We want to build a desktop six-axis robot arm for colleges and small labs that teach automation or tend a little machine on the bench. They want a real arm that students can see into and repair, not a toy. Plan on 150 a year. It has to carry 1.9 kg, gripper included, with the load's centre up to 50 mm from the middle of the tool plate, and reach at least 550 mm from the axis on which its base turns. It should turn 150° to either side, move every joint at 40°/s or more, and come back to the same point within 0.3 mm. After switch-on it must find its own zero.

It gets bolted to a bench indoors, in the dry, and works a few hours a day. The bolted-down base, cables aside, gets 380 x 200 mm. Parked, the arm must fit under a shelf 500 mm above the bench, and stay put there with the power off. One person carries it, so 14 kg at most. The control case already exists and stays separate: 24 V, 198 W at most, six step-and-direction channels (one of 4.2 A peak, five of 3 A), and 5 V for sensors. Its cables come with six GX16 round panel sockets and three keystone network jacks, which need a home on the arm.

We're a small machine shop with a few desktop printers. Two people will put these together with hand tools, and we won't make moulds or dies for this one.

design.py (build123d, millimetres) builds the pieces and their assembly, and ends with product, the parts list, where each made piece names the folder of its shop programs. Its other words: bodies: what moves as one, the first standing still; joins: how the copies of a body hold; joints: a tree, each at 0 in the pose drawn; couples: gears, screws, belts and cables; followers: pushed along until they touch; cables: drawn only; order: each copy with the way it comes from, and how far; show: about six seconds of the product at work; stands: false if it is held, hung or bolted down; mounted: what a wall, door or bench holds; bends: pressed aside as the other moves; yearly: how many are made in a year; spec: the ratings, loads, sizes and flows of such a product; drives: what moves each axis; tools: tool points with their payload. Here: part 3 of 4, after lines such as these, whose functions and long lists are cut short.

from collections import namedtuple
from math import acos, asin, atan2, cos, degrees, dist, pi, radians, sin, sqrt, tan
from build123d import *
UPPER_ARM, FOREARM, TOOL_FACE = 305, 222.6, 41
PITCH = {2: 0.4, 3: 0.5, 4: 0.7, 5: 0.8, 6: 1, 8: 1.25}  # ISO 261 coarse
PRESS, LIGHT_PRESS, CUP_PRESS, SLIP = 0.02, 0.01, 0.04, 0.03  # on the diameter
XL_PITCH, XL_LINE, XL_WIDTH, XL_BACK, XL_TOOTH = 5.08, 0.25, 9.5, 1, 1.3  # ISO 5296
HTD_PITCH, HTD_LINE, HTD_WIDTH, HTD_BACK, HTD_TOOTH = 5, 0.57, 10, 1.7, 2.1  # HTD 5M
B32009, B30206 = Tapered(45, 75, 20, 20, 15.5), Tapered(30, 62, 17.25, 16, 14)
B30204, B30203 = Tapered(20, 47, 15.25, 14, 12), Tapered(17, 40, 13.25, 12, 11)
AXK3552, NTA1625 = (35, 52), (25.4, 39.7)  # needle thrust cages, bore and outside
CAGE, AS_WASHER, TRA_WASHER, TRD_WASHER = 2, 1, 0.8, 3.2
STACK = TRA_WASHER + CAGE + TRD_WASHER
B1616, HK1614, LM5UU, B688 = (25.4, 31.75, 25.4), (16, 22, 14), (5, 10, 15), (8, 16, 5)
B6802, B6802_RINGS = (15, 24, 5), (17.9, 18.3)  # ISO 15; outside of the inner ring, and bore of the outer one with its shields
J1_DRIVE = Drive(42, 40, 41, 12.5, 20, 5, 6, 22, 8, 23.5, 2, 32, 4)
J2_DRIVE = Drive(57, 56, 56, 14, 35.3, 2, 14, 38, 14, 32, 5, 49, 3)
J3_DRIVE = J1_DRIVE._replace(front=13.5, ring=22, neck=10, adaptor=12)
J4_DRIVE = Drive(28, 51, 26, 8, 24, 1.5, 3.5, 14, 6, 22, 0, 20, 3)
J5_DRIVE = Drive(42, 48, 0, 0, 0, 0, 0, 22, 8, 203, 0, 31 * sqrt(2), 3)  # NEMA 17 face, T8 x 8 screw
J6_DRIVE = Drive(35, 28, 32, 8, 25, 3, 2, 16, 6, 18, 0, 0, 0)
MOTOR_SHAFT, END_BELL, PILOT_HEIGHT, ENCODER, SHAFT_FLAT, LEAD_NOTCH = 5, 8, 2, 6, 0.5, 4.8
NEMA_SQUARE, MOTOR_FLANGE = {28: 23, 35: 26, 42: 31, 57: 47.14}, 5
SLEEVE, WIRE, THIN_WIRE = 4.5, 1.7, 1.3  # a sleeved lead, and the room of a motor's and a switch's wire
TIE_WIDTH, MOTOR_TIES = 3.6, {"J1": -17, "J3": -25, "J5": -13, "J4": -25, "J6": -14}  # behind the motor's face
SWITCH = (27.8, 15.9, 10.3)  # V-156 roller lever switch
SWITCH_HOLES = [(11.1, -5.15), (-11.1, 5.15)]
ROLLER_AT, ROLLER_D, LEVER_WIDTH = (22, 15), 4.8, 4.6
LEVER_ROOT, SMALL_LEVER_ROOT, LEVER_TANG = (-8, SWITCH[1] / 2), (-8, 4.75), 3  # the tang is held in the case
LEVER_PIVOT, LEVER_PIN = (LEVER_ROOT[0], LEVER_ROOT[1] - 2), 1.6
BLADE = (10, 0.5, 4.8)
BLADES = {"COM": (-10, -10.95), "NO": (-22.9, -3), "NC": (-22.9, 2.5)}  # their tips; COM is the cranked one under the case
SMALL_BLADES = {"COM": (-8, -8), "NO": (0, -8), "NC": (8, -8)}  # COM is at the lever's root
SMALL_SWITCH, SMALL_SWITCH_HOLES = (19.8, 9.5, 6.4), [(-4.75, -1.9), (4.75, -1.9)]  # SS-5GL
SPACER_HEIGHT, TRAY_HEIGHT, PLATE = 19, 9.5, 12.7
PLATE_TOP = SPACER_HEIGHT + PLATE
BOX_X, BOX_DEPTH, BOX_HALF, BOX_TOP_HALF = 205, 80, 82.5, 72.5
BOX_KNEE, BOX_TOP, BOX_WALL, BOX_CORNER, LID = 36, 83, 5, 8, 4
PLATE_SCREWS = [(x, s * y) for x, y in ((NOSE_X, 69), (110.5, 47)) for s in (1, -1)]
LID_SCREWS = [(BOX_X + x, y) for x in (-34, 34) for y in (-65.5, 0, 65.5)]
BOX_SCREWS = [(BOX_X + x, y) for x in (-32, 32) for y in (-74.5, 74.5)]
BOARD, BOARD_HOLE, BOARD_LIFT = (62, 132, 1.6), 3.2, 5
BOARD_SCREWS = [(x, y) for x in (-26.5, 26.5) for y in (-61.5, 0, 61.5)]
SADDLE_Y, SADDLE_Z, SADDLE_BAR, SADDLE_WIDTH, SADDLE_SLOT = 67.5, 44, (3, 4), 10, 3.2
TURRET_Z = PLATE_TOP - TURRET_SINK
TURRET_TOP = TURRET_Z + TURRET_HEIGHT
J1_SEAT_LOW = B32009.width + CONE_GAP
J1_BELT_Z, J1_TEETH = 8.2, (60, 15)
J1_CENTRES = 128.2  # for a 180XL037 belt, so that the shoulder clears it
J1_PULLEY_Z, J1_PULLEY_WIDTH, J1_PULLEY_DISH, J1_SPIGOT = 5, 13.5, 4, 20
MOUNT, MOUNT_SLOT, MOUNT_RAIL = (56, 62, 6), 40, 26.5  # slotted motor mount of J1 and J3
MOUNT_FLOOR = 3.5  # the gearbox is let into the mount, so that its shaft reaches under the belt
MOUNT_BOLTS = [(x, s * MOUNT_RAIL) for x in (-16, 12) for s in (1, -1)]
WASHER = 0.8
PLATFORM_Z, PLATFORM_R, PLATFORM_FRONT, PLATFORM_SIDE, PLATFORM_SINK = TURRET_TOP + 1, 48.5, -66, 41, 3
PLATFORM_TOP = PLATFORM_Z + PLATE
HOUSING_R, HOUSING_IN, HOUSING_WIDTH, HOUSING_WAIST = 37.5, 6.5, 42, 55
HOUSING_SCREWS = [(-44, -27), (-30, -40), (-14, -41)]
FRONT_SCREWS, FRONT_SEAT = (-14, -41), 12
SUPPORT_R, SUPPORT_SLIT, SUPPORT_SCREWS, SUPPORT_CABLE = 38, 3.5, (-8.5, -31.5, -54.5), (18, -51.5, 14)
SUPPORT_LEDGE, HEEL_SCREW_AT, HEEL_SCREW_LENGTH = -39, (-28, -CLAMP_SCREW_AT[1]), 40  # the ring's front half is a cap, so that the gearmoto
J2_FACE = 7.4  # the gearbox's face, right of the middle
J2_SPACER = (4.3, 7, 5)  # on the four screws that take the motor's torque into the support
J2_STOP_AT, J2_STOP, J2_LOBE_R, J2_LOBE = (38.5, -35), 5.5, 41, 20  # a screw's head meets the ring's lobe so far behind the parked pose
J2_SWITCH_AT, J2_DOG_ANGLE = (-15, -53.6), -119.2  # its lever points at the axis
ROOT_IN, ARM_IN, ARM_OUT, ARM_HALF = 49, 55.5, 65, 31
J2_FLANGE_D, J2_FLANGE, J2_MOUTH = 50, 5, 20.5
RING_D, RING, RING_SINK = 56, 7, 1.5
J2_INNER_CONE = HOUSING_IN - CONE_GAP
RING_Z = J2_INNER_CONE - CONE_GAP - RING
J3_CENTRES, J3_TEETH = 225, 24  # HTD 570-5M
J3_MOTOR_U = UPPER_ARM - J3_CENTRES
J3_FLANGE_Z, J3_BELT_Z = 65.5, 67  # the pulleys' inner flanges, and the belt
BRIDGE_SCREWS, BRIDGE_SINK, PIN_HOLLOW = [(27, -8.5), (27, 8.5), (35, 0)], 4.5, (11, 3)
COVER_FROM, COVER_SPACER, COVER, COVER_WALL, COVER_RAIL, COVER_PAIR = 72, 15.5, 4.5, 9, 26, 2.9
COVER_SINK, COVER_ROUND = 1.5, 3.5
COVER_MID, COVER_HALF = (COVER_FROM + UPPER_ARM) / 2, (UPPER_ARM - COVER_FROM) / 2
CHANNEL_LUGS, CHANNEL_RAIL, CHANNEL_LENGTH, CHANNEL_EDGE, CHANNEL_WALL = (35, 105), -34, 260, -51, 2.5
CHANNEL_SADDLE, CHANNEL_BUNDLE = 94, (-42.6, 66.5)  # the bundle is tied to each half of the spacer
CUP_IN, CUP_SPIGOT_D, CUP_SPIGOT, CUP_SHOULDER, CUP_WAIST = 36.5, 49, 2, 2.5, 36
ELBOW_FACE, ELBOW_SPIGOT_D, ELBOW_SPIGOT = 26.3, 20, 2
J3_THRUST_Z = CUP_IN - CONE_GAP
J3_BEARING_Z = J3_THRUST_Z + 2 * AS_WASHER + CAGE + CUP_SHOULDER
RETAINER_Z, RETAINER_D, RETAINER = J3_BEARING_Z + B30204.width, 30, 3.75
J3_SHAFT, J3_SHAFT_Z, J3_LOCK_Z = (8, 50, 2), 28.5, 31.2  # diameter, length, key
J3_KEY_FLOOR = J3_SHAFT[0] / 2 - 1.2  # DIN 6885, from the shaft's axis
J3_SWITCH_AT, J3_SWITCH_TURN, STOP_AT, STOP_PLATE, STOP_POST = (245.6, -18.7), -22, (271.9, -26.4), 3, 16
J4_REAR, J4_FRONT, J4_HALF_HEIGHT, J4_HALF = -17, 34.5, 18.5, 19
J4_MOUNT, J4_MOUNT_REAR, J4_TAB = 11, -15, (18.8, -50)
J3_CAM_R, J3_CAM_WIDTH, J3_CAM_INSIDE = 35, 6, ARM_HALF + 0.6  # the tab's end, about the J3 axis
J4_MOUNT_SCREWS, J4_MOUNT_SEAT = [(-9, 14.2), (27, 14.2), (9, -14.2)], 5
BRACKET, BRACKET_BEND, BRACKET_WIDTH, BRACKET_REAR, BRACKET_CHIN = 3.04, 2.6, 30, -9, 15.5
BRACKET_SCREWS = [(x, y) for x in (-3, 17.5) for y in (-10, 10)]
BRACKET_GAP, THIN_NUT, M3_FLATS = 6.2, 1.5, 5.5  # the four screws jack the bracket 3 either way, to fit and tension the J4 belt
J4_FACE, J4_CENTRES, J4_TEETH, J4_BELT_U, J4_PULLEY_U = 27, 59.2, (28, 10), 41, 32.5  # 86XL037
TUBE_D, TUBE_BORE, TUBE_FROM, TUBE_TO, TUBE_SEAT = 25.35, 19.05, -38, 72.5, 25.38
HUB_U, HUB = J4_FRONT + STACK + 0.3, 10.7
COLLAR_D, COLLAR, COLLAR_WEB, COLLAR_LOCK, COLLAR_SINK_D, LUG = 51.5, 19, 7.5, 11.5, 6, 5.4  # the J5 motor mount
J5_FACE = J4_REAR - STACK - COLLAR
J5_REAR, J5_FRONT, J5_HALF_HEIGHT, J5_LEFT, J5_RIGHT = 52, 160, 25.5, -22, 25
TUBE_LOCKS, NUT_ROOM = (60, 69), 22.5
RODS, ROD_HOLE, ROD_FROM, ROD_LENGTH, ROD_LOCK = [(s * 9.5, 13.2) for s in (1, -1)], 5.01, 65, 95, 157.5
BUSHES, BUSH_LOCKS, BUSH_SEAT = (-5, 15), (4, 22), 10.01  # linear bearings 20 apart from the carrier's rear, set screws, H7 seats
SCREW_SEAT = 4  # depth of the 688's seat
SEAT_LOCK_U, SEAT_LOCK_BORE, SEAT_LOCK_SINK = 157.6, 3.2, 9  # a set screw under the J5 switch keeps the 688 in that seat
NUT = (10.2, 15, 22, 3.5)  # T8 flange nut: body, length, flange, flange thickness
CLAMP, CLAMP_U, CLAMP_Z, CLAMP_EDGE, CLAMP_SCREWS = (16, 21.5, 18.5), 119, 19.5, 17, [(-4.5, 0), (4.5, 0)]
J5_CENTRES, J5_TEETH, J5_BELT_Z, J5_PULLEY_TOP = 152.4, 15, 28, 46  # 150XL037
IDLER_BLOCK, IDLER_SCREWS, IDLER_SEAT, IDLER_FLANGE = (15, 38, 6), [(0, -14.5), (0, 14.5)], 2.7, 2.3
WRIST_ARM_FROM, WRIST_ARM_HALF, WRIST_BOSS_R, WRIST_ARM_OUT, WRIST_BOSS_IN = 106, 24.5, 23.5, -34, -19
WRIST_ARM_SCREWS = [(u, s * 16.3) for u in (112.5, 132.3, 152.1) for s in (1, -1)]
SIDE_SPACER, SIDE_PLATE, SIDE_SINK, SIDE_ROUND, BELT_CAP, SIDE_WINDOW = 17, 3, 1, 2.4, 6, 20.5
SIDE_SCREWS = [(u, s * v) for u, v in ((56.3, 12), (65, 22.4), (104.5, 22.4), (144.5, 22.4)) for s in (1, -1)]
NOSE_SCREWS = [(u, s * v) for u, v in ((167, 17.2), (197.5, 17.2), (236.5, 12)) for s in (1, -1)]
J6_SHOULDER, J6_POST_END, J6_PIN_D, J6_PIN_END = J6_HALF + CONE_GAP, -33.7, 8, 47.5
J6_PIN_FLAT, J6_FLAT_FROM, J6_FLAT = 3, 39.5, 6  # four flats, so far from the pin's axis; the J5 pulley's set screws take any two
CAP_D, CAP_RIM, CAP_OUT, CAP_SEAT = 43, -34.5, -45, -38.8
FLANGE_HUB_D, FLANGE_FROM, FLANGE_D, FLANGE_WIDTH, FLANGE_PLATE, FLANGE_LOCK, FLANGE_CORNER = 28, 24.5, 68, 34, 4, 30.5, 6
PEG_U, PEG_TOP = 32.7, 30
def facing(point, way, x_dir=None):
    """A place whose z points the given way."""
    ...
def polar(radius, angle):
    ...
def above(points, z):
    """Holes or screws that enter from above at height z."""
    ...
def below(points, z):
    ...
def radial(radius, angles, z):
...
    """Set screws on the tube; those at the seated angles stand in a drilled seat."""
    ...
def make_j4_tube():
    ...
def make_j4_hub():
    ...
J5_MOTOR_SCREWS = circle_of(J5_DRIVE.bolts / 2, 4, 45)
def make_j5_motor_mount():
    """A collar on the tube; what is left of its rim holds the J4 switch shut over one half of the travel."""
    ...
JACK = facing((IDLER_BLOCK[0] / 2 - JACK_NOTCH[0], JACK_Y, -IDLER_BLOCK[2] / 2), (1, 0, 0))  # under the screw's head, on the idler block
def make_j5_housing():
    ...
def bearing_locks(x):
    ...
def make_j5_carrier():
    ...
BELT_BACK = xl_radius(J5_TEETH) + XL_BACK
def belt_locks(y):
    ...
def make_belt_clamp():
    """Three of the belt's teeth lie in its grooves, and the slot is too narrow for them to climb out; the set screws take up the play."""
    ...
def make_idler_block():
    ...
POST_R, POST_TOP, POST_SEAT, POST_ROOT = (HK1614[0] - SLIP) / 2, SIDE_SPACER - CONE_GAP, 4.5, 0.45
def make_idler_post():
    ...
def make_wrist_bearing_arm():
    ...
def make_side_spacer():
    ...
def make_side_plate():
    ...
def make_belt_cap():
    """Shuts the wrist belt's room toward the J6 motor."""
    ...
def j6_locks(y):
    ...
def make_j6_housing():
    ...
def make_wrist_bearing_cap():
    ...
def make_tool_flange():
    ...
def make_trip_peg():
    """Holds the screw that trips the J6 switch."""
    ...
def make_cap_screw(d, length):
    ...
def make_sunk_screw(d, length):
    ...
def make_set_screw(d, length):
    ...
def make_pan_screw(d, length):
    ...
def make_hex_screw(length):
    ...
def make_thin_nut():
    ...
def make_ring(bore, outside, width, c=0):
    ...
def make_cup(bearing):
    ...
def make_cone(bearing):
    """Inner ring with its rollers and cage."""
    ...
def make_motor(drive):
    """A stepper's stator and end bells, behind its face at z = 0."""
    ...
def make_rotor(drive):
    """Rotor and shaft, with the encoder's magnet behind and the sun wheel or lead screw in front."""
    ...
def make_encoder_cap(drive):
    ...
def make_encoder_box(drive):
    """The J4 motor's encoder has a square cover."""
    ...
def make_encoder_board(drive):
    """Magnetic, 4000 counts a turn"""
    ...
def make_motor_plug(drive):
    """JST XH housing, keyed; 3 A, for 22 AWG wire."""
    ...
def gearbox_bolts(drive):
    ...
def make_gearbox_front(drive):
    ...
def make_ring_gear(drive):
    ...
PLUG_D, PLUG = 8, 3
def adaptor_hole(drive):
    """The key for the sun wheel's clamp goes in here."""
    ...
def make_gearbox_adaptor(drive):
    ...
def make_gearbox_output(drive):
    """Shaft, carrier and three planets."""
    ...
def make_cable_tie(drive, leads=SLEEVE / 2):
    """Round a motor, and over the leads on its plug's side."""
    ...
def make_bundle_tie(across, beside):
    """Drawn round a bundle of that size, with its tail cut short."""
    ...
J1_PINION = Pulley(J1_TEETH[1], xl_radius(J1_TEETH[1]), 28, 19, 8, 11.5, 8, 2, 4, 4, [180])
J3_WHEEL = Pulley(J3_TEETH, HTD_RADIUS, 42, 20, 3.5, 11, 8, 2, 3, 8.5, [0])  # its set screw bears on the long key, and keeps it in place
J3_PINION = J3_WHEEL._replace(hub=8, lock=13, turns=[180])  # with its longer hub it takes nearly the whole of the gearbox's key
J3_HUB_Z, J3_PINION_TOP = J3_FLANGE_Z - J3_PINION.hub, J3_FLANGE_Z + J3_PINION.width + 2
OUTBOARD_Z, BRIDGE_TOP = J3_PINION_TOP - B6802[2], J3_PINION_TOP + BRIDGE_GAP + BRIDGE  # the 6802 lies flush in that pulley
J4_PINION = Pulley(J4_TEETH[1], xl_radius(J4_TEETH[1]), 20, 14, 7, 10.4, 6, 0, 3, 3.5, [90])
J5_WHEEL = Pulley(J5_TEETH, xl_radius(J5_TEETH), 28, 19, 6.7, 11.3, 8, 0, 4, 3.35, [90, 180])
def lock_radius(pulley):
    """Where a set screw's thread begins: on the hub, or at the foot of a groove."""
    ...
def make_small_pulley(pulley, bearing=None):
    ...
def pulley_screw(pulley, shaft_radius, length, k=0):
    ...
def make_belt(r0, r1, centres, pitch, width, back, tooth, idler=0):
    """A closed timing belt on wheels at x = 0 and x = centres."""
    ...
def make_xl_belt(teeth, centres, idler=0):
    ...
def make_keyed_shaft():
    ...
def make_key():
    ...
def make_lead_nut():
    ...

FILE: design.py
def make_switch():
    length, height, thick = SWITCH
    with BuildPart() as part:
        with BuildSketch():
            RectangleRounded(length, height, 2.5)
            with Locations(*SWITCH_HOLES):
                Circle(1.55, mode=Mode.SUBTRACT)
        extrude(amount=thick)
        with BuildSketch(Plane.XY.offset(thick / 2)):
            with Locations(*BLADES.values()):
                Rectangle(*BLADE[:2], align=(Align.MIN, Align.CENTER))
            with Locations((BLADES["COM"][0] + BLADE[0], -height / 2 - 1.25)):
                Rectangle(BLADE[1], 4)
        extrude(amount=BLADE[2] / 2, both=True)
        with BuildSketch(Plane.XY.offset(thick / 2)), Locations(LEVER_PIVOT):
            Circle(LEVER_PIN / 2)
            Rectangle(1.2, LEVER_TANG, align=(Align.CENTER, Align.MIN))
        extrude(amount=LEVER_WIDTH / 2, both=True, mode=Mode.SUBTRACT)
    return part.part


def make_switch_lever():
    x, y = LEVER_ROOT
    with BuildPart() as part:
        with BuildSketch():
            add(wrap((x, y + 2, 0.25), (*ROLLER_AT, 0.25)))
            with Locations(LEVER_PIVOT):
                Circle(LEVER_PIN / 2)
                Rectangle(0.5, y + 2 - LEVER_PIVOT[1], align=(Align.CENTER, Align.MIN))
            with Locations(ROLLER_AT):
                Circle(ROLLER_D / 2)
        extrude(amount=LEVER_WIDTH / 2, both=True)
    return part.part


def make_small_switch():
    length, height, thick = SMALL_SWITCH
    with BuildPart() as part:
        with BuildSketch():
            Rectangle(length, height)
            with Locations(*SMALL_BLADES.values()):
                Rectangle(0.5, 3.5, align=(Align.CENTER, Align.MIN))
            with Locations(*SMALL_SWITCH_HOLES):
                Circle(1.2, mode=Mode.SUBTRACT)
        extrude(amount=thick)
        with Locations((*SMALL_LEVER_ROOT, thick / 2)):
            Box(0.3, 2 * LEVER_TANG, 3.6, mode=Mode.SUBTRACT)
    return part.part


def make_small_lever():
    x, y = SMALL_LEVER_ROOT
    with BuildPart() as part:
        with BuildSketch():
            add(wrap((x, y + 1, 0.15), (-x, y + 3.6, 0.15)))
            with Locations((x, y - LEVER_TANG)):
                Rectangle(0.3, LEVER_TANG + 1, align=(Align.CENTER, Align.MIN))
        extrude(amount=1.8, both=True)
    return part.part


def lever_pressed(pivot, cam_radius):
    """How far a lever has turned with its roller on a round cam; the pivot is given from the cam's axis, in the switch's own directions."""
    reach, arm, roller = dist(pivot, (0, 0)), dist(LEVER_PIVOT, ROLLER_AT), cam_radius + ROLLER_D / 2
    free = atan2(ROLLER_AT[1] - LEVER_PIVOT[1], ROLLER_AT[0] - LEVER_PIVOT[0])
    return degrees(free - atan2(-pivot[1], -pivot[0]) + acos((reach ** 2 + arm ** 2 - roller ** 2) / (2 * reach * arm)))


LEVER = Pos(0, 0, SWITCH[2] / 2)
J3_LEVER_TURN = lever_pressed(shifted([(J3_SWITCH_AT[0] - UPPER_ARM, J3_SWITCH_AT[1])], *LEVER_PIVOT, -J3_SWITCH_TURN)[0], J3_CAM_R)
J3_LEVER = Pos(*LEVER_PIVOT) * Rot(0, 0, -J3_LEVER_TURN) * Pos(*LEVER_PIVOT).inverse()  # parked, the cam holds it pressed
FLIP = Rot(180, 0, 0)
J1_PINION_AT = J1_GEARBOX * Pos(0, 0, PLATE_TOP + MOUNT_FLOOR - J1_BELT_Z - XL_WIDTH - 2 - J1_PINION.hub)
J3_PINION_AT, J3_WHEEL_AT = UPPER * Pos(J3_MOTOR_U, 0, J3_HUB_Z), ELBOW * Pos(0, 0, J3_FLANGE_Z - J3_WHEEL.hub)
J4_PINION_AT = J4_GEARBOX * Pos(0, 0, J4_PULLEY_U - J4_FACE)
J5_WHEEL_AT = WRIST * Pos(0, 0, J5_PULLEY_TOP) * FLIP


# ================================================================ the ways of the cable bundles
def way(body, frame, *points):
    return [(body, (frame * Pos(*point)).position) for point in points]


def tangents(points):
    legs = [(b - a).normalized() for (_, a), (_, b) in zip(points, points[1:])]
    return [(a + b).normalized() for a, b in zip(legs[:1] + legs, legs + legs[-1:])]


def stations(bundle):
    """A place at each point of a bundle, with z along it and no twist."""
    places, side = [], Vector(0, -1, 0)
    for (_, point), along in zip(bundle, tangents(bundle)):
        side = (side - along * side.dot(along)).normalized()
        places.append(facing(point, along, side))
    return places


def strand(bundle, across, beside):
    """The way of one lead of a bundle, so far off its middle."""
    return [(body, (at * Pos(across, beside)).position) for (body, _), at in zip(bundle, stations(bundle))]


def coil(body, frame, radius, turns, rise):
    """Spare lead, wound up about the frame's z."""
    return way(body, frame, *[(*polar(radius + k % 5 * 0.4, 60 * k), rise * k / 6) for k in range(int(6 * turns) + 1)])


def under_tie(body, motor, joint, drive, across, rise):
    """Straight under a motor's tie, so far beside the middle of its plug's side and above it."""
    return way(body, motor * Pos(drive.frame / 2 - 0.2 + rise, across, MOTOR_TIES[joint]), (0, 0, -1), (0, 0, TIE_WIDTH + 1))


BASE, BOX_BEND, BOX_BEND_Y = Location(), 21, 37
IN_CHANNEL = way("upper arm", UPPER, *[(u, *CHANNEL_BUNDLE) for u in (322, 285, 180)])
TO_LEFT_HOLE = [
    *way("upper arm", UPPER, (100, *CHANNEL_BUNDLE), (56, *CHANNEL_BUNDLE)), *way("shoulder", BASE, (-56, -65, 122)),
    *way("base", BASE, (-102, -58, 72), (-96, -68, 21), (-20, -95, 17), (76, -66, 42), (125, -51, 52), (156, -51, 65), (173, -51, 63))]
LEFT_BUNDLE = IN_CHANNEL + TO_LEFT_HOLE
TO_RIGHT_HOLE = way("base", BASE, (156, 52, 66), (173, 51, 63))
RIGHT_BUNDLE = way("shoulder", BASE, (34, 22, 121), (41, 40, 112)) + way("base", BASE, (38, 80, 62), (80, 82, 40), (128, 58, 56)) + TO_RIGHT_HOLE
WRIST_LOOP = way("wrist", FORE, (208, 25, 9), (215, 37, 21)) + way("forearm", FORE, (207, 47, 38), (184, 48, 47), (164, 37, 37))
OVER_FOREARM = [
    *way("forearm", FORE, (149, 32.3, 33), (120, 32, 33), (91, 31.5, 32.5), (77, 31.5, 24.5), (61.5, 32.3, 9.6)),
    *way("elbow", FORE, (15, 47, -13), (-26, 44, -32)), *way("upper arm", FORE, (-56, 24, -56), (-71, -4, -73), (-57, -25, -75))]
J5_LOOP = [*way("forearm", FORE, (-43, 1, -32), (-48, 4, -45)), *way("elbow", FORE, (-74, 13, -46)),
           *way("upper arm", FORE, (-96, -2, -52), (-89, -22, -62), (-52, -27, -66))]
J4_LOOP = way("elbow", FORE, (-20, -41, -6), (-13, -41, -21), (-23, -40, -36)) + way("upper arm", FORE, (-48, -41, -38), (-68, -37, -47), (-66, -30, -60), (-48, -30, -61))
J3_LOOP = way("upper arm", BASE, (31, 10, 197)) + way("shoulder", BASE, (58, -20, 190), (62, -41, 158), (45, -23, 127))
J2_LOOP = [*way("shoulder", BASE, (-50, 100, 130), (-44, 84, 113)), *way("shoulder", SUPPORT, *[(*SUPPORT_CABLE[:2], z) for z in (-12, -1.5, PLATE + 3)]),
           *way("shoulder", BASE, (-32, 17, 131), (0, 11, 129))]
J3_COIL_AT, J3_COIL_R = UPPER * Pos(160, -31, 22) * Rot(0, 0, 80), 21
J1_COIL_AT, J1_COIL_R = Pos(75, 8, PLATE_TOP + 3.5) * Rot(0, 0, -110), 14
J3_COIL, J1_COIL = coil("upper arm", J3_COIL_AT, J3_COIL_R, 3.4, 2.8), coil("base", J1_COIL_AT, J1_COIL_R, 3.4, 2)
HARNESS_TIES = [stations(LEFT_BUNDLE)[k] * FLIP for k in (5, 9)]
BUNDLE_TIES = [stations(RIGHT_BUNDLE)[k] * Pos(0, 1.3) * Rot(0, 0, 90) for k in (1, 3)]
STOP_TIE = stations(J2_LOOP)[3]
SADDLE_TIES = [facing((BOX_X, s * (SADDLE_Y - 7.5), SADDLE_Z), (-1, 0, 0), (0, 1, 0)) for s in (1, -1)]
CHANNEL_TIES = [UPPER * facing((COVER_MID + s * CHANNEL_SADDLE, -40.15, CHANNEL_BUNDLE[1]), (1, 0, 0), (0, -1, 0)) for s in (1, -1)]
LOOP_TIES = [stations(OVER_FOREARM)[k] * Rot(0, 0, 180) for k in (5, 7, 0, 4)] + [stations(J4_LOOP)[1] * Rot(0, 0, 180)]
COIL_TIES = [at * facing((*polar(r + 0.8, a), z), (*polar(1, a + 90), 0), (0, 0, -1))
             for at, r, a, z in ((J3_COIL_AT, J3_COIL_R, -25, 4.8), (J3_COIL_AT, J3_COIL_R, 140, 4.8), (J1_COIL_AT, J1_COIL_R, 160, 3.6))]

if __name__ == "__main__":
    cap = {size: make_cap_screw(*size) for size in [
        (2, 10), (3, 8), (3, 10), (3, 12), (3, 14), (3, 16), (3, 20), (3, 25), (4, 6), (4, 10), (4, 14), (4, 16), (4, 20),
        (4, 25), (4, 35), (6, 10), (6, 14), (6, 16), (6, 25), (8, 10)]}
    sunk = {size: make_sunk_screw(*size) for size in [(3, 10), (3, 16), (3, 20), (4, 12), (4, 16), (4, 18), (6, 20), (6, 25)]}
    grub = {size: make_set_screw(*size) for size in [(3, 4), (3, 5), (4, 5), (4, 6), (4, 10)]}
    pan = {size: make_pan_screw(*size) for size in [(2, 8), (3, 10), (3, 12), (3, 20)]}
    mount, washer, spacer = make_motor_mount(), make_ring(4.3, 9, WASHER), make_ring(3.2, 6, BOARD_LIFT)
    switch, lever = make_switch(), make_switch_lever()
    j1_cup, j1_cone, j2_cup, j2_cone = make_cup(B32009), make_cone(B32009), make_cup(B30206), make_cone(B30206)
    j1_bearings = [Pos(0, 0, TURRET_Z + J1_SEAT_LOW) * FLIP, Pos(0, 0, TURRET_TOP - B32009.width)]
    j2_bearings = [J2_HOUSING * Pos(0, 0, HOUSING_WIDTH - J2_SEAT), J2_HOUSING * Pos(0, 0, J2_SEAT) * FLIP]
    j5_bearing = WRIST * Pos(0, 0, -J6_SHOULDER - B30203.width)
    stacks = [TUBE * Pos(0, 0, J4_REAR) * FLIP, TUBE * Pos(0, 0, J4_FRONT), WRIST * Pos(0, 0, WRIST_ARM_OUT) * FLIP]
    thin_washer, cage, thick_washer = (make_ring(*NTA1625, width) for width in (TRA_WASHER, CAGE, TRD_WASHER))
    j3_washer, needle_bearing, linear_bearing = make_ring(*AXK3552, AS_WASHER), make_ring(*B1616, 0.3), make_ring(*LM5UU, 0.3)
    rod = make_ring(0, LM5UU[0] - PRESS, ROD_LENGTH, 0.3)
    cover, cover_spacer, tie = make_arm_cover(), make_arm_cover_spacer(), make_cable_tie(J1_DRIVE)
    cover_at, mounts = UPPER * Pos(COVER_MID, 0, ARM_OUT), [J1_MOUNT, J3_MOUNT]
    sunk_bolts = gearbox_bolts(J1_DRIVE), gearbox_bolts(J3_DRIVE)[1::2]
    side_top, plug = J5_RIGHT + SIDE_SPACER + SIDE_PLATE - SIDE_SINK, make_ring(0, PLUG_D, PLUG)

    jack, nut, j2_spacer = make_hex_screw(16), make_thin_nut(), make_ring(*J2_SPACER)
    harness_tie, bundle_tie, loop_tie = make_bundle_tie(18.6, 9.4), make_bundle_tie(14, 9.4), make_bundle_tie(8.4, 8.2)
    saddle_tie, channel_tie, coil_tie = make_bundle_tie(22.2, 9), make_bundle_tie(14.3, 19), make_bundle_tie(12, 6.2)

    assembly = Compound(children=[
        Pos(0, 0, SPACER_HEIGHT) * make_base_plate(),  # Base plate-1
        Location() * make_base_tray(),  # Base tray-1
        *[at * cap[4, 16] for at in above(PLATE_SCREWS, PLATE_TOP - 4.5)],  # Plate screw
        Pos(BOX_X, 0, 0) * make_box(),  # Box-1
        *[at * sunk[3, 16] for at in below(BOX_SCREWS, 0)],  # Box screw
        Pos(BOX_X, 0, BOX_TOP) * make_box_lid(),  # Box lid-1
        *[at * pan[3, 10] for at in above(LID_SCREWS, BOX_TOP + LID)],  # Lid screw
        Pos(BOX_X, 0, TRAY_HEIGHT + BOARD_LIFT) * make_junction_board(),  # Junction board-1
        *[at * spacer for at in above(shifted(BOARD_SCREWS, BOX_X), TRAY_HEIGHT)],  # Board spacer
        *[at * pan[3, 12] for at in above(shifted(BOARD_SCREWS, BOX_X), TRAY_HEIGHT + BOARD_LIFT + BOARD[2])],  # Board screw
        Pos(0, 0, TURRET_Z) * make_turret(),  # Turret-1
        *[at * sunk[4, 16] for at in below(TURRET_SCREWS, SPACER_HEIGHT)],  # Turret screw
        *[at * j1_cup for at in j1_bearings],  # J1 bearing cup
        *[at * j1_cone for at in j1_bearings],  # J1 bearing cone
        Pos(0, 0, J1_SPINDLE_Z) * make_j1_spindle(),  # J1 spindle-1
        Pos(0, 0, J1_PULLEY_Z) * make_j1_pulley(),  # J1 pulley-1
        *[at * sunk[6, 20] for at in below(PULLEY_SCREWS, J1_PULLEY_Z + J1_PULLEY_DISH)],  # Pulley screw
        Pos(0, 0, J1_BELT_Z) * make_xl_belt(J1_TEETH, J1_CENTRES),  # J1 belt-1
        J1_PINION_AT * make_small_pulley(J1_PINION),  # J1 motor pulley-1
        J1_PINION_AT * pulley_screw(J1_PINION, J1_DRIVE.shaft / 2, 5) * grub[4, 5],  # J1 pulley set screw-1
        *[at * mount for at in mounts],  # Motor mount
        *[on * at * sunk[4, 12] for on, bolts in zip(mounts, sunk_bolts) for at in below(bolts, 0)],  # Gearbox screw
        *[on * at * washer for on in mounts for at in above(MOUNT_BOLTS, MOUNT[2])],  # Mount washer
        *[on * at * cap[4, 14] for on in mounts for at in above(MOUNT_BOLTS, MOUNT[2] + WASHER)],  # Mount screw
        *[on * at * cap[3, 12] for on in mounts for at in tension_screws(MOUNT_BOLTS[0][0] - 2 - 12)],  # Tension screw
        J1_GEARBOX * make_gearbox_front(J1_DRIVE),  # J1 gearbox front-1
        J1_GEARBOX * make_ring_gear(J1_DRIVE),  # J1 ring gear-1
        J1_GEARBOX * make_gearbox_adaptor(J1_DRIVE),  # J1 gearbox adaptor-1
        J1_GEARBOX * make_gearbox_output(J1_DRIVE),  # J1 planet carrier-1
        J1_MOTOR * make_motor(J1_DRIVE),  # J1 stator-1
        J1_MOTOR * make_rotor(J1_DRIVE),  # J1 rotor-1
        J1_MOTOR * make_motor_plug(J1_DRIVE),  # J1 motor plug-1
        J1_MOTOR * Pos(0, 0, -J1_DRIVE.motor) * make_encoder_cap(J1_DRIVE),  # J1 encoder cap-1
        J1_MOTOR * Pos(0, 0, -J1_DRIVE.motor) * make_encoder_board(J1_DRIVE),  # J1 encoder board-1

        Pos(0, 0, PLATFORM_Z) * make_platform(),  # Platform-1
        *[at * cap[6, 16] for at in above(PLATFORM_SCREWS, PLATFORM_TOP - 3)],  # Platform screw
        *[at * grub[4, 10] for at in above(J1_PRELOAD, TURRET_TOP + 10)],  # J1 preload screw
        below([J1_TRIP], PLATFORM_Z)[0] * cap[8, 10],  # J1 trip screw-1
        J2_HOUSING * make_j2_housing(),  # J2 housing-1
        *[at * sunk[6, 25] for at in below(HOUSING_SCREWS, PLATFORM_Z)],  # Housing screw
        *[at * cap[6, 25] for at in front_screws(PLATFORM_FRONT - FRONT_SEAT)],  # Housing front screw
        J2_HOUSING * below([polar(*J2_STOP_AT)], 0)[0] * cap[6, 10],  # J2 stop screw-1
        *[at * j2_cup for at in j2_bearings],  # J2 bearing cup
        *[at * j2_cone for at in j2_bearings],  # J2 bearing cone
        SUPPORT * make_j2_motor_support(),  # J2 motor support-1
        *[SUPPORT * at * sunk[6, 25] for at in below(SUPPORT_HOLES, 0)],  # Support screw
        SUPPORT * make_j2_support_cap(),  # J2 support cap-1
        SUPPORT * HEEL_SCREW * make_cap_screw(4, HEEL_SCREW_LENGTH),  # Support cap screw-1
        SUPPORT * CLAMP_SCREW * cap[4, 20],  # Support clamp screw-1
        J2_GEARBOX * make_gearbox_front(J2_DRIVE),  # J2 gearbox front-1
        J2_GEARBOX * make_ring_gear(J2_DRIVE),  # J2 ring gear-1
        J2_GEARBOX * make_gearbox_adaptor(J2_DRIVE),  # J2 gearbox adaptor-1
        J2_GEARBOX * adaptor_hole(J2_DRIVE) * FLIP * plug,  # J2 gearbox plug-1
        *[SUPPORT * at * j2_spacer for at in below(J2_MOTOR_SCREWS, 0)],  # J2 motor spacer
        *[J2_MOTOR * at * cap[4, 35] for at in below(J2_MOTOR_SCREWS, -MOTOR_FLANGE)],  # J2 motor screw
        UPPER * Pos(0, 0, -J2_FACE) * make_gearbox_output(J2_DRIVE),  # J2 planet carrier-1
        J2_MOTOR * make_motor(J2_DRIVE),  # J2 stator-1
        J2_MOTOR * make_rotor(J2_DRIVE),  # J2 rotor-1
        J2_MOTOR * Pos(0, 0, -J2_DRIVE.motor) * make_encoder_cap(J2_DRIVE),  # J2 encoder cap-1
        J2_MOTOR * Pos(0, 0, -J2_DRIVE.motor) * make_encoder_board(J2_DRIVE),  # J2 encoder board-1
        J2_MOTOR * Pos(0, 0, -22) * make_cable_tie(J2_DRIVE, 0),  # Long cable tie-1

        UPPER * Pos(0, 0, ARM_OUT) * make_upper_arm(),  # Upper arm-1
        UPPER * Pos(0, 0, ARM_OUT) * make_j2_spindle(),  # J2 spindle-1
        *[UPPER * at * sunk[4, 16] for at in above(SPINDLE_SCREWS, ARM_OUT + J2_FLANGE)],  # Spindle screw
        UPPER * Pos(0, 0, RING_Z) * make_tension_ring(),  # Tension ring-1
        *[UPPER * at * cap[3, 12] for at in below(RING_SCREWS, RING_Z)],  # Ring screw
        *[UPPER * at * grub[4, 6] for at in below(J2_PRELOAD, J2_INNER_CONE - 6)],  # J2 preload screw
        UPPER * radial(RING_D / 2, [J2_DOG_ANGLE], RING_Z + RING / 2)[0] * cap[4, 6],  # J2 trip screw-1
        J3_GEARBOX * make_gearbox_front(J3_DRIVE),  # J3 gearbox front-1
        J3_GEARBOX * make_ring_gear(J3_DRIVE),  # J3 ring gear-1
        J3_GEARBOX * make_gearbox_adaptor(J3_DRIVE),  # J3 gearbox adaptor-1
        J3_GEARBOX * adaptor_hole(J3_DRIVE) * FLIP * plug,  # J3 gearbox plug-1
        J3_GEARBOX * make_gearbox_output(J3_DRIVE),  # J3 planet carrier-1
        J3_MOTOR * make_motor(J3_DRIVE),  # J3 stator-1
        J3_MOTOR * make_rotor(J3_DRIVE),  # J3 rotor-1
        J3_MOTOR * make_motor_plug(J3_DRIVE),  # J3 motor plug-1
        J3_MOTOR * Pos(0, 0, -J3_DRIVE.motor) * make_encoder_cap(J3_DRIVE),  # J3 encoder cap-1
        J3_MOTOR * Pos(0, 0, -J3_DRIVE.motor) * make_encoder_board(J3_DRIVE),  # J3 encoder board-1
        J3_PINION_AT * make_small_pulley(J3_PINION, B6802),  # J3 motor pulley-1
        J3_PINION_AT * pulley_screw(J3_PINION, J3_DRIVE.shaft / 2, 5) * grub[3, 5],  # J3 pulley set screw-1
        UPPER * Pos(J3_MOTOR_U, 0, OUTBOARD_Z) * make_ring(B6802_RINGS[1], *B6802[1:], 0.3),  # Outboard bearing outer ring-1
        UPPER * Pos(J3_MOTOR_U, 0, OUTBOARD_Z) * make_ring(B6802[0], B6802_RINGS[0], B6802[2], 0.3),  # Outboard bearing inner ring-1
        BRIDGE_AT * make_j3_bridge_base(),  # J3 bridge base-1
        *[BRIDGE_AT * at * cap[4, 16] for at in above(gearbox_bolts(J3_DRIVE)[::2], -BRIDGE_SINK)],  # Bridge base screw
        BRIDGE_AT * make_j3_bridge(),  # J3 bridge-1
        *[BRIDGE_AT * at * cap[4, 20] for at in above(BRIDGE_SCREWS, BRIDGE_TOP - ARM_OUT - BRIDGE_SINK)],  # Bridge screw
        J3_WHEEL_AT * make_small_pulley(J3_WHEEL),  # J3 pulley-1
        J3_WHEEL_AT * pulley_screw(J3_WHEEL, J3_KEY_FLOOR + J3_SHAFT[2], 5) * grub[3, 5],  # J3 pulley set screw-2
        UPPER * Pos(J3_MOTOR_U, 0, J3_BELT_Z) * make_belt(HTD_RADIUS, HTD_RADIUS, J3_CENTRES, HTD_PITCH, HTD_WIDTH, HTD_BACK, HTD_TOOTH),  # J3 belt-1
        *[cover_at * Pos(0, 0, COVER_SPACER / 2) * Rot(0, turn, 0) * cover_spacer for turn in (0, 180)],  # Arm cover spacer
        *[cover_at * Pos(0, 0, COVER_SPACER) * Rot(0, 0, turn) * cover for turn in (0, 180)],  # Arm cover
        *[UPPER * at * cap[3, 25] for at in above(ARM_COVER_SCREWS, ARM_OUT + COVER_SPACER + COVER - COVER_SINK)],  # Cover screw
        cover_at * make_cable_channel(),  # Cable channel-1
        *[cover_at * at * pan[2, 8] for at in above(CHANNEL_SCREWS, COVER_SPACER + CHANNEL_WALL)],  # Channel screw
        J3_AXIS * Pos(0, 0, CUP_IN) * make_j3_bearing_cup(),  # J3 bearing housing-1
        *[J3_AXIS * at * sunk[3, 20] for at in above(CUP_SCREWS, ARM_OUT)],  # Cup screw
        J3_AXIS * Pos(0, 0, J3_BEARING_Z) * make_cup(B30204),  # J3 bearing cup-1
        J3_AXIS * Pos(0, 0, J3_BEARING_Z) * make_cone(B30204),  # J3 bearing cone-1
        *[J3_AXIS * Pos(0, 0, J3_THRUST_Z + z) * j3_washer for z in (0, AS_WASHER + CAGE)],  # J3 thrust washer
        J3_AXIS * Pos(0, 0, J3_THRUST_Z + AS_WASHER) * make_ring(*AXK3552, CAGE),  # J3 thrust bearing-1
        UPPER * Pos(*STOP_AT, ARM_IN) * make_j3_stop_block(),  # J3 stop block-1
        UPPER * below([STOP_AT], ARM_IN - STOP_POST)[0] * cap[4, 25],  # Stop screw-1

        ELBOW * Pos(0, 0, ELBOW_FACE) * make_j3_spindle(),  # J3 spindle-1
        ELBOW * Pos(0, 0, RETAINER_Z) * make_j3_retainer(),  # J3 retainer-1
        *[ELBOW * at * sunk[3, 10] for at in above(RETAINER_SCREWS, RETAINER_Z + RETAINER)],  # Retainer screw
        ELBOW * Pos(0, 0, J3_SHAFT_Z) * make_keyed_shaft(),  # J3 shaft-1
        ELBOW * Pos(0, 0, J3_SHAFT_Z) * make_key(),  # J3 key-1
        ELBOW * radial(J3_SHAFT[0] / 2 + 10, [180], J3_LOCK_Z)[0] * grub[4, 10],  # J3 shaft set screw-1
        FORE * make_j4_housing(),  # J4 housing-1
        *[FORE * at * cap[4, 16] for at in above(ELBOW_SCREWS, -J4_HALF)],  # Elbow screw
        *[FORE * at * sunk[4, 16] for at in above(ELBOW_SUNK_SCREWS, -J4_HALF)],  # Elbow sunk screw
        *[TUBE * Pos(0, 0, u) * needle_bearing for u in (J4_REAR + 0.2, J4_FRONT - 0.2 - B1616[2])],  # J4 needle bearing
        *[at * thin_washer for at in stacks],  # Thin thrust washer
        *[at * Pos(0, 0, TRA_WASHER) * cage for at in stacks],  # Thrust bearing
        *[at * Pos(0, 0, TRA_WASHER + CAGE) * thick_washer for at in stacks],  # Thick thrust washer
        UNDER * make_j4_motor_mount(),  # J4 motor mount-1
        *[UNDER * at * cap[4, 10] for at in above(J4_MOUNT_SCREWS, J4_MOUNT_SEAT)],  # J4 mount screw
        UNDER * Pos(0, 0, J4_MOUNT + BRACKET_GAP) * make_j4_bracket(),  # J4 bracket-1
        *[UNDER * at * jack for at in above(BRACKET_SCREWS, J4_MOUNT + BRACKET_GAP + BRACKET)],  # Bracket screw
        *[UNDER * at * nut for z in (BRACKET_GAP - THIN_NUT, 0) for at in above(BRACKET_SCREWS, J4_MOUNT + z)],  # Bracket nut
        *[J4_GEARBOX * at * cap[3, 8] for at in above(J4_MOTOR_SCREWS, BRACKET)],  # J4 gearbox screw
        J4_GEARBOX * make_gearbox_front(J4_DRIVE),  # J4 gearbox front-1
        J4_GEARBOX * make_ring_gear(J4_DRIVE),  # J4 ring gear-1
        J4_GEARBOX * make_gearbox_adaptor(J4_DRIVE),  # J4 gearbox adaptor-1
        J4_GEARBOX * Rot(0, 0, J4_PINION.turns[0]) * make_gearbox_output(J4_DRIVE),  # J4 planet carrier-1
        J4_MOTOR * make_motor(J4_DRIVE),  # J4 stator-1
        J4_MOTOR * make_rotor(J4_DRIVE),  # J4 rotor-1
        J4_MOTOR * make_motor_plug(J4_DRIVE),  # J4 motor plug-1
        J4_MOTOR * Pos(0, 0, -J4_DRIVE.motor) * make_encoder_box(J4_DRIVE),  # J4 encoder cap-1
        J4_MOTOR * Pos(0, 0, -J4_DRIVE.motor) * make_encoder_board(J4_DRIVE),  # J4 encoder board-1
        J4_MOTOR * Pos(0, 0, MOTOR_TIES["J4"]) * make_cable_tie(J4_DRIVE),  # J4 cable tie-1
        J4_PINION_AT * make_small_pulley(J4_PINION),  # J4 motor pulley-1
        J4_PINION_AT * pulley_screw(J4_PINION, J4_DRIVE.shaft / 2 - SHAFT_FLAT, 4) * grub[3, 4],  # J4 pulley set screw-1
        TUBE * Pos(0, 0, J4_BELT_U) * Rot(0, 0, 180) * make_xl_belt(J4_TEETH, J4_CENTRES),  # J4 belt-1

        TUBE * Pos(0, 0, TUBE_FROM) * make_j4_tube(),  # J4 tube-1
        TUBE * Pos(0, 0, HUB_U) * make_j4_hub(),  # J4 hub-1
        *[TUBE * at * grub[4, 6] for at in tube_locks(HUB_U + HUB / 2, QUARTERS, OPPOSITE, 6)],  # Hub set screw
        *[TUBE * at * grub[4, 10] for at in above(HUB_PRELOAD, J4_FRONT + STACK + 10)],  # J4 preload screw
        TUBE * Pos(0, 0, J5_FACE) * make_j5_motor_mount(),  # J5 motor mount-1
        *[TUBE * at * grub[4, 10] for at in tube_locks(J5_FACE + COLLAR_LOCK, QUARTERS, OPPOSITE, 10)],  # Collar set screw
        *[TUBE * at * cap[3, 12] for at in above(J5_MOTOR_SCREWS, J5_FACE + COLLAR_WEB)],  # J5 motor screw
        J5_MOTOR * make_motor(J5_DRIVE),  # J5 stator-1
        J5_MOTOR * make_rotor(J5_DRIVE),  # J5 rotor and lead screw-1
        J5_MOTOR * make_motor_plug(J5_DRIVE),  # J5 motor plug-1
        J5_MOTOR * Pos(0, 0, -J5_DRIVE.motor) * make_encoder_cap(J5_DRIVE),  # J5 encoder cap-1
        J5_MOTOR * Pos(0, 0, -J5_DRIVE.motor) * make_encoder_board(J5_DRIVE),  # J5 encoder board-1
        *[at * Pos(0, 0, MOTOR_TIES[joint]) * tie for at, joint in ((J1_MOTOR, "J1"), (J3_MOTOR, "J3"), (J5_MOTOR, "J5"))],  # Cable tie
        FORE * make_j5_housing(),  # J5 housing-1
        *[TUBE * tube_locks(u, [270], seated, 6)[0] * grub[4, 6] for u, seated in zip(TUBE_LOCKS, ([270], []))],  # Tube set screw
        TUBE * Pos(0, 0, J5_FRONT - SCREW_SEAT) * make_ring(11, B688[1], B688[2], 0.3),  # Screw bearing outer ring-1
        TUBE * Pos(0, 0, J5_FRONT - SCREW_SEAT) * make_ring(B688[0], 10.6, B688[2], 0.2),  # Screw bearing inner ring-1
        FORE * Pos(SEAT_LOCK_U, 0, B688[1] / 2 + 5) * grub[3, 5],  # Seat set screw-1
        *[TUBE * at * rod for at in above(RODS, ROD_FROM)],  # Guide rod
        *[FORE * Pos(ROD_LOCK, y, z + (LM5UU[0] - PRESS) / 2 + 5) * grub[3, 5] for y, z in RODS],  # Rod set screw
        CARRIER_AT * make_j5_carrier(),  # J5 carrier-1

        *[CARRIER_AT * at * linear_bearing for z in BUSHES for at in above(RODS, z)],  # Linear bearing
        *[CARRIER_AT * at * grub[3, 4] for at in bearing_locks(RODS[0][0] + LM5UU[1] / 2 + 4)],  # Bearing set screw
        CARRIER_AT * make_lead_nut(),  # Lead nut-1
        *[CARRIER_AT * at * cap[3, 10] for at in below(NUT_SCREWS, -NUT[3])],  # Nut screw
        CLAMP_AT * make_belt_clamp(),  # Belt clamp-1
        *[CLAMP_AT * at * cap[3, 25] for at in above(CLAMP_SCREWS, CLAMP[2])],  # Clamp screw
        *[CLAMP_AT * at * grub[3, 4] for at in belt_locks(BELT_BACK + 4)],  # Belt set screw
        IDLER_AT * make_idler_block(),  # Idler block-1
        *[IDLER_AT * at * cap[3, 8] for at in above(IDLER_SCREWS, IDLER_SEAT - IDLER_BLOCK[2])],  # Idler block screw
        IDLER_AT * JACK * cap[3, 20],  # Idler tension screw-1
        IDLER_AT * make_idler_post(),  # Idler post-1
        IDLER_AT * Pos(0, 0, POST_SEAT) * cap[4, 10],  # Idler post screw-1
        IDLER_AT * Pos(0, 0, IDLER_FLANGE + 0.2) * make_ring(*HK1614, 0.3),  # Idler bearing-1
        WRIST * Pos(0, 0, J5_BELT_Z) * Rot(0, 0, 180) * make_xl_belt((J5_TEETH, J5_TEETH), J5_CENTRES, HK1614[1] / 2),  # J5 belt-1
        WRIST * Pos(0, 0, WRIST_ARM_OUT) * make_wrist_bearing_arm(),  # Wrist bearing arm-1
        *[FORE * at * sunk[4, 18] for at in below(WRIST_ARM_SCREWS, WRIST_ARM_OUT)],  # Wrist arm screw
        j5_bearing * make_cup(B30203),  # J5 bearing cup-1
        j5_bearing * make_cone(B30203),  # J5 bearing cone-1
        FORE * Pos(0, 0, J5_RIGHT) * make_side_spacer(),  # Side spacer-1
        FORE * Pos(0, 0, J5_RIGHT + SIDE_SPACER) * make_side_plate(),  # Side plate-1
        FORE * Pos(0, 0, J5_RIGHT) * make_belt_cap(),  # Belt cap-1
        *[FORE * at * cap[3, 25] for at in above(SIDE_SCREWS, side_top)],  # Side screw
        *[FORE * at * cap[3, 25] for at in above(NOSE_SCREWS, side_top)],  # Nose screw

        WRIST * make_j6_housing(),  # J6 housing-1
        WRIST * make_wrist_bearing_cap(),  # Wrist bearing cap-1
        WRIST * below([(0, 0)], CAP_SEAT)[0] * cap[6, 14],  # Cap screw-1
        *[WRIST * at * grub[4, 5] for at in below(J5_PRELOAD, WRIST_ARM_OUT - STACK - 5)],  # J5 preload screw
        J5_WHEEL_AT * make_small_pulley(J5_WHEEL),  # J5 pulley-1
        *[J5_WHEEL_AT * pulley_screw(J5_WHEEL, J6_PIN_FLAT, 6, k) * grub[4, 6] for k in (0, 1)],  # J5 pulley set screw
        J6_GEARBOX * make_gearbox_front(J6_DRIVE),  # J6 gearbox front-1
        J6_GEARBOX * make_ring_gear(J6_DRIVE),  # J6 ring gear-1
        J6_GEARBOX * make_gearbox_adaptor(J6_DRIVE),  # J6 gearbox adaptor-1
        J6_GEARBOX * Rot(0, 0, 90) * make_gearbox_output(J6_DRIVE),  # J6 planet carrier-1
        J6_MOTOR * make_motor(J6_DRIVE),  # J6 stator-1
        J6_MOTOR * make_rotor(J6_DRIVE),  # J6 rotor-1
        J6_MOTOR * make_motor_plug(J6_DRIVE),  # J6 motor plug-1
        J6_MOTOR * Pos(0, 0, -J6_DRIVE.motor) * make_encoder_cap(J6_DRIVE),  # J6 encoder cap-1
        J6_MOTOR * Pos(0, 0, -J6_DRIVE.motor) * make_encoder_board(J6_DRIVE),  # J6 encoder board-1
        J6_MOTOR * Pos(0, 0, MOTOR_TIES["J6"]) * make_cable_tie(J6_DRIVE),  # J6 cable tie-1
        *[WRIST * at * grub[3, 5] for at in j6_locks(J6_DRIVE.barrel / 2 + 5)],  # J6 gearbox set screw
        TOOL * make_tool_flange(),  # Tool flange-1
        TOOL * radial(J6_DRIVE.shaft / 2 - SHAFT_FLAT + 10, [90], FLANGE_LOCK)[0] * grub[4, 10],  # Flange set screw-1
        TOOL * radial(J6_DRIVE.shaft / 2 + 10, [270], FLANGE_LOCK)[0] * grub[4, 10],  # Flange set screw-2
        TOOL * facing((0, 0, PEG_U), (1, 0, 0), (0, 1, 0)) * make_trip_peg(),  # Trip peg-1
        TOOL * radial(PEG_TOP, [0], PEG_U)[0] * cap[3, 25],  # J6 trip screw-1

        *[at * switch for at in (J1_SWITCH, J2_SWITCH, J3_SWITCH, J4_SWITCH, J6_SWITCH)],  # Homing switch
        *[at * LEVER * lever for at in (J1_SWITCH, J2_SWITCH, J3_SWITCH * J3_LEVER, J4_SWITCH, J6_SWITCH)],  # Switch lever
        *[on * at * cap[3, 14] for on in (J1_SWITCH, J4_SWITCH, J6_SWITCH) for at in above(SWITCH_HOLES, SWITCH[2])],  # Switch screw
        *[J2_SWITCH * at * cap[3, 16] for at in above(SWITCH_HOLES, SWITCH[2])],  # J2 switch screw
        *[J3_SWITCH * at * pan[3, 20] for at in below(SWITCH_HOLES, 0)],  # J3 switch screw
        J5_SWITCH * make_small_switch(),  # J5 homing switch-1
        J5_SWITCH * Pos(0, 0, SMALL_SWITCH[2] / 2) * make_small_lever(),  # J5 switch lever-1
        *[J5_SWITCH * at * cap[2, 10] for at in above(SMALL_SWITCH_HOLES, SMALL_SWITCH[2])],  # J5 switch screw
        *[at * harness_tie for at in HARNESS_TIES],  # Harness tie
        *[at * bundle_tie for at in BUNDLE_TIES],  # Bundle tie
        STOP_TIE * make_bundle_tie(SLEEVE + 0.3, 2 * SLEEVE + 0.4),  # Stop tie-1
        *[at * loop_tie for at in LOOP_TIES],  # Loop tie
        *[at * saddle_tie for at in SADDLE_TIES],  # Saddle tie
        *[at * channel_tie for at in CHANNEL_TIES],  # Channel tie
        *[at * coil_tie for at in COIL_TIES],  # Coil tie
    ])


# ================================================================ product
def copies(piece, *numbers):
    """copies("Pin", 3) are Pin-1 to Pin-3; copies("Pin", 4, 6) are Pin-4 to Pin-6."""
    first, last = (1, *numbers) if len(numbers) == 1 else numbers
    return [f"{piece}-{k}" for k in range(first, last + 1)]


def one(*pieces):
    return [f"{piece}-1" for piece in pieces]


def spot(frame, *point):
    return [round(v, 4) for v in (frame * Pos(*point)).position]


def heading(frame, *way):
    return [round(v, 6) for v in (frame * Pos(*way)).position - frame.position]


def made(folder, material="aluminium 6061-T6", finish="aluminium"):
    return {"folder": folder, "material": material, "finish": finish}


def printed(folder):
    return made(folder, "PLA", "#f1f0e6 plastic")


def bought(name, grams, finish="steel", material="steel", **more):
    return {"bought": name, "grams": grams, "finish": finish, "material": material, **more}


def threads(d, places, depth):
    return [{"male": False, "d": d, "pitch": PITCH[d], "from": spot(at, 0, 0, 0), "to": spot(at, 0, 0, -depth)} for at in places]


def small_pulley(name, grams, pulley, metal="aluminium"):
    holes = radial(lock_radius(pulley), pulley.turns, pulley.lock)
    return bought(name, grams, metal, metal, threads=threads(pulley.screw, holes, lock_radius(pulley) - pulley.bore / 2))


def forming_screw(form, d, length, grams, head=0):
    thread = {"male": True, "d": d, "pitch": -PITCH[d], "from": [0, 0, -head], "to": [0, 0, -length]}
    return bought(f"thread-forming screw DIN 7500 {form} M{d} x {length}", grams, "stainless steel", threads=[thread])


def belt(name, grams):
    return bought(name, grams, "black rubber", "rubber", flexible=True)


def gearmotor(joint, name, drive, grams):
    """The parts of one bought gearmotor, each with its share of the mass."""
    parts = {
        "stator": (0.34, "black paint", "steel"), "rotor": (0.12, "steel", "steel"), "ring gear": (0.19, "#8f867c paint", "steel"),
        "planet carrier": (0.17, "steel", "steel"), "gearbox front": (0.08, "aluminium", "aluminium"),
        "gearbox adaptor": (0.07, "aluminium", "aluminium"), "encoder cap": (0.024, "aluminium", "aluminium"),
        "encoder board": (0.004, "green plastic", "FR4"), "motor plug": (0.002, "white plastic", "PA6")}
    pieces = {f"{joint} {part}": bought(name, round(share * grams, 1), finish, material) for part, (share, finish, material) in parts.items()}
    if drive.adaptor > PLUG_D:
        pieces[f"{joint} gearbox plug"] = bought(name, 0.2, "black plastic", "PA6")
    if drive.frame in (28, 42):
        pieces[f"{joint} gearbox front"]["threads"] = threads(drive.thread, above(gearbox_bolts(drive), 0), drive.front - 0.5)
    return pieces


RACE_STEEL = "case-hardening steel 16MnCr5", "steel"  # needles run straight on the tube and the post
J5_UNIT = "NEMA 17 encoder stepper 0.44 Nm 1.68 A with T8 x 8 lead screw and POM nut, for 250 N thrust"
pieces = {
    "Base plate": made("base_plate"), "Base tray": made("base_tray"), "Turret": made("turret"), "J1 spindle": made("j1_spindle"),
    "J1 pulley": made("j1_pulley"), "Motor mount": made("motor_mount"), "Platform": made("platform"), "J2 housing": made("j2_housing"),
    "J2 motor support": made("j2_motor_support"), "J2 spindle": made("j2_spindle"), "Tension ring": made("tension_ring"),
    "Upper arm": made("upper_arm"), "J3 bearing housing": made("j3_bearing_cup"), "J3 stop block": made("j3_stop_block"),
    "J2 support cap": made("j2_support_cap"), "J3 bridge base": made("j3_bridge_base"),
    "J3 bridge": made("j3_bridge", "structural steel S355", "blackened steel"),
    "J3 spindle": made("j3_spindle"), "J3 retainer": made("j3_retainer"), "J4 housing": made("j4_housing"),
    "J4 motor mount": made("j4_motor_mount"), "J4 tube": made("j4_tube", *RACE_STEEL), "J4 hub": made("j4_hub"),
    "J5 motor mount": made("j5_motor_mount"), "J5 housing": made("j5_housing"), "J5 carrier": made("j5_carrier"),
    "Belt clamp": made("belt_clamp"), "Idler block": made("idler_block"), "Idler post": made("idler_post", *RACE_STEEL),
    "Wrist bearing arm": made("wrist_bearing_arm"), "J6 housing": made("j6_housing"), "Wrist bearing cap": made("wrist_bearing_cap"),
    "Tool flange": made("tool_flange"), "J4 bracket": made("j4_bracket", "structural steel S355", "blackened steel"),
    "Box": printed("box"), "Box lid": printed("box_lid"), "Arm cover spacer": printed("arm_cover_spacer"), "Arm cover": printed("arm_cover"),
    "Cable channel": printed("cable_channel"), "Side spacer": printed("side_spacer"), "Side plate": printed("side_plate"),
    "Belt cap": printed("belt_cap"), "Trip peg": printed("trip_peg"),
    "Junction board": made("junction_board", "FR4", "green plastic"),

    **gearmotor("J1", "NEMA 17 encoder stepper 0.39 Nm 1.68 A with 10:1 planetary gearbox", J1_DRIVE, 550),
    **gearmotor("J2", "NEMA 23 encoder stepper 1.2 Nm 2.8 A with 50:1 planetary gearbox", J2_DRIVE, 1650),
    **gearmotor("J3", "NEMA 17 encoder stepper 0.39 Nm 1.68 A with 50:1 planetary gearbox", J3_DRIVE, 606),
    **gearmotor("J4", "NEMA 11 encoder stepper 0.14 Nm 0.67 A with 14:1 planetary gearbox", J4_DRIVE, 310),
    **gearmotor("J6", "NEMA 14 encoder stepper 0.125 Nm 1 A with 19:1 planetary gearbox", J6_DRIVE, 300),
    "J5 stator": bought(J5_UNIT, 250, "black paint", threads=threads(3, above(J5_MOTOR_SCREWS, 0), 6)),
    "J5 rotor and lead screw": bought(J5_UNIT, 175), "Lead nut": bought(J5_UNIT, 3, "black plastic", "acetal (POM)"),
    "J5 encoder cap": bought(J5_UNIT, 14, "aluminium", "aluminium"), "J5 encoder board": bought(J5_UNIT, 2, "green plastic", "FR4"),
    "J5 motor plug": bought(J5_UNIT, 1, "white plastic", "PA6"),

    "J1 bearing cup": bought("tapered roller bearing 32009", 120), "J1 bearing cone": bought("tapered roller bearing 32009", 220),
    "J2 bearing cup": bought("tapered roller bearing 30206", 82), "J2 bearing cone": bought("tapered roller bearing 30206", 150),
    "J3 bearing cup": bought("tapered roller bearing 30204", 45), "J3 bearing cone": bought("tapered roller bearing 30204", 80),
    "J5 bearing cup": bought("tapered roller bearing 30203", 29), "J5 bearing cone": bought("tapered roller bearing 30203", 50),
    "J3 thrust bearing": bought("needle thrust bearing AXK3552", 10), "J3 thrust washer": bought("thrust washer AS3552", 9),
    "Thrust bearing": bought("needle thrust bearing NTA-1625", 6), "Thin thrust washer": bought("thrust washer TRA-1625", 4.5),
    "Thick thrust washer": bought("thrust washer TRD-1625", 18), "J4 needle bearing": bought("drawn cup needle bearing B-1616", 43),
    "Idler bearing": bought("drawn cup needle bearing HK1614-RS", 13), "Linear bearing": bought("linear ball bearing LM5UU", 4),
    "Screw bearing outer ring": {"bought": "BEARING 688"}, "Screw bearing inner ring": {"bought": "BEARING 688"},
    "Outboard bearing outer ring": {"bought": "BEARING 6802"}, "Outboard bearing inner ring": {"bought": "BEARING 6802"},
    "Guide rod": bought("hardened and ground shaft 5 x 95", 14.6), "J3 shaft": bought("keyed shaft 8 x 50", 19),
    "J3 key": bought("parallel key DIN 6885 2 x 2 x 50", 1.6),
    "J1 motor pulley": small_pulley("timing pulley 15XL037, 8 mm keyed bore", 19, J1_PINION),
    "J3 motor pulley": small_pulley("timing pulley HTD 5M 24 teeth, steel C45, 8 mm keyed bore stepped to 24, long hub", 100, J3_PINION, "steel"),
    "J3 pulley": small_pulley("timing pulley HTD 5M 24 teeth, steel C45, 8 mm keyed bore", 107, J3_WHEEL, "steel"),
    "J4 motor pulley": small_pulley("timing pulley 10XL037, 6 mm bore", 8, J4_PINION),
    "J5 pulley": small_pulley("timing pulley 15XL037, 8 mm bore", 18, J5_WHEEL),
    "J1 belt": belt("timing belt 180XL037", 10), "J3 belt": belt("timing belt HTD 570-5M-10, steel cords", 24),
    "J4 belt": belt("timing belt 86XL037", 5), "J5 belt": belt("timing belt 150XL037", 9),
    "Homing switch": bought("roller lever microswitch V-156-1C25, 15 A", 6, "black plastic", "PBT"),
    "Switch lever": bought("roller lever microswitch V-156-1C25, 15 A", 1, "stainless steel", "stainless spring steel 301", flexible=True),
    "J5 homing switch": bought("lever microswitch SS-5GL, 5 A", 1.6, "red plastic", "PBT"),
    "J5 switch lever": bought("lever microswitch SS-5GL, 5 A", 0.2, "stainless steel", "stainless spring steel 301", flexible=True),
    "Cable tie": bought("cable tie 3.6 x 200", 0.7, "white plastic", "PA6", flexible=True),
    **{name: bought("cable tie 3.6 x 150", 0.5, "black plastic", "PA6", flexible=True) for name in ("J4 cable tie", "J6 cable tie")},
    "Long cable tie": bought("cable tie 3.6 x 250", 0.9, "white plastic", "PA6", flexible=True),
    **{name: bought("cable tie 2.5 x 100", 0.3, "black plastic", "PA6", flexible=True)
       for name in ("Harness tie", "Bundle tie", "Stop tie", "Loop tie", "Saddle tie", "Channel tie", "Coil tie")},
    "Box screw": forming_screw("M", 3, 16, 0.9, 1.9), "Lid screw": forming_screw("C", 3, 10, 0.8),
    "Channel screw": forming_screw("C", 2, 8, 0.3), "Nose screw": forming_screw("E", 3, 25, 1.6),
    "Board spacer": bought("nylon spacer 3.2 x 6 x 5", 0.1, "white plastic", "PA6"), "J2 motor spacer": bought("steel spacer 4.3 x 7 x 5", 0.9),
}
del pieces["J2 motor plug"]  # this motor has flying leads
pieces["J4 encoder cap"].update(finish="black plastic", material="ABS")
pieces["J4 ring gear"].update(finish="steel")

# Every screw that goes into metal takes medium threadlocker; it is what keeps the preload screws and the J3 retainer set.
FASTENERS = {
    "ISO4762 M2x10": ["J5 switch screw"], "ISO4762 M4x6": ["J2 trip screw"], "ISO4762 M3x8": ["J4 gearbox screw", "Idler block screw"],
    "ISO4762 M3x10": ["Nut screw"], "ISO4762 M3x12": ["Tension screw", "Ring screw", "J5 motor screw"], "ISO4762 M3x14": ["Switch screw"],
    "ISO4762 M3x16": ["J2 switch screw"], "ISO4762 M3x20": ["Idler tension screw"], "ISO7045 M3x20": ["J3 switch screw"],
    "ISO4762 M3x25": ["Cover screw", "Side screw", "J6 trip screw", "Clamp screw"], "ISO4762 M4x10": ["J4 mount screw", "Idler post screw"],
    "ISO4762 M4x14": ["Mount screw"], "ISO4762 M4x16": ["Plate screw", "Elbow screw", "Bridge base screw"],
    "ISO4762 M4x20": ["Support clamp screw", "Bridge screw"], "ISO4762 M4x40": ["Support cap screw"],
    "ISO4762 M4x25": ["Stop screw"], "ISO4762 M4x35": ["J2 motor screw"], "ISO4762 M6x10": ["J2 stop screw"],
    "ISO4762 M6x14": ["Cap screw"], "ISO4762 M6x16": ["Platform screw"], "ISO4762 M6x25": ["Housing front screw"],
    "ISO4762 M8x10": ["J1 trip screw"], "ISO10642 M3x10": ["Retainer screw"],
    "ISO10642 M3x20": ["Cup screw"], "ISO10642 M4x12": ["Gearbox screw"], "ISO10642 M4x16": ["Turret screw", "Spindle screw", "Elbow sunk screw"],
    "ISO10642 M4x18": ["Wrist arm screw"], "ISO10642 M6x20": ["Pulley screw"], "ISO10642 M6x25": ["Housing screw", "Support screw"],
    "ISO4026 M3x4": ["J4 pulley set screw", "Belt set screw", "Bearing set screw"],
    "ISO4026 M3x5": ["J3 pulley set screw", "Rod set screw", "Seat set screw", "J6 gearbox set screw"],
    "ISO4026 M4x5": ["J1 pulley set screw", "J5 preload screw"], "ISO4026 M4x6": ["J2 preload screw", "Hub set screw", "Tube set screw", "J5 pulley set screw"],
    "ISO4026 M4x10": ["J1 preload screw", "J3 shaft set screw", "J4 preload screw", "Collar set screw", "Flange set screw"],
    "ISO7045 M3x12": ["Board screw"], "ISO7089 M4": ["Mount washer"], "ISO4017 M3x16": ["Bracket screw"], "ISO4035 M3": ["Bracket nut"],
}
pieces.update({name: {"bought": size, "finish": "stainless steel"} for size, names in FASTENERS.items() for name in names})
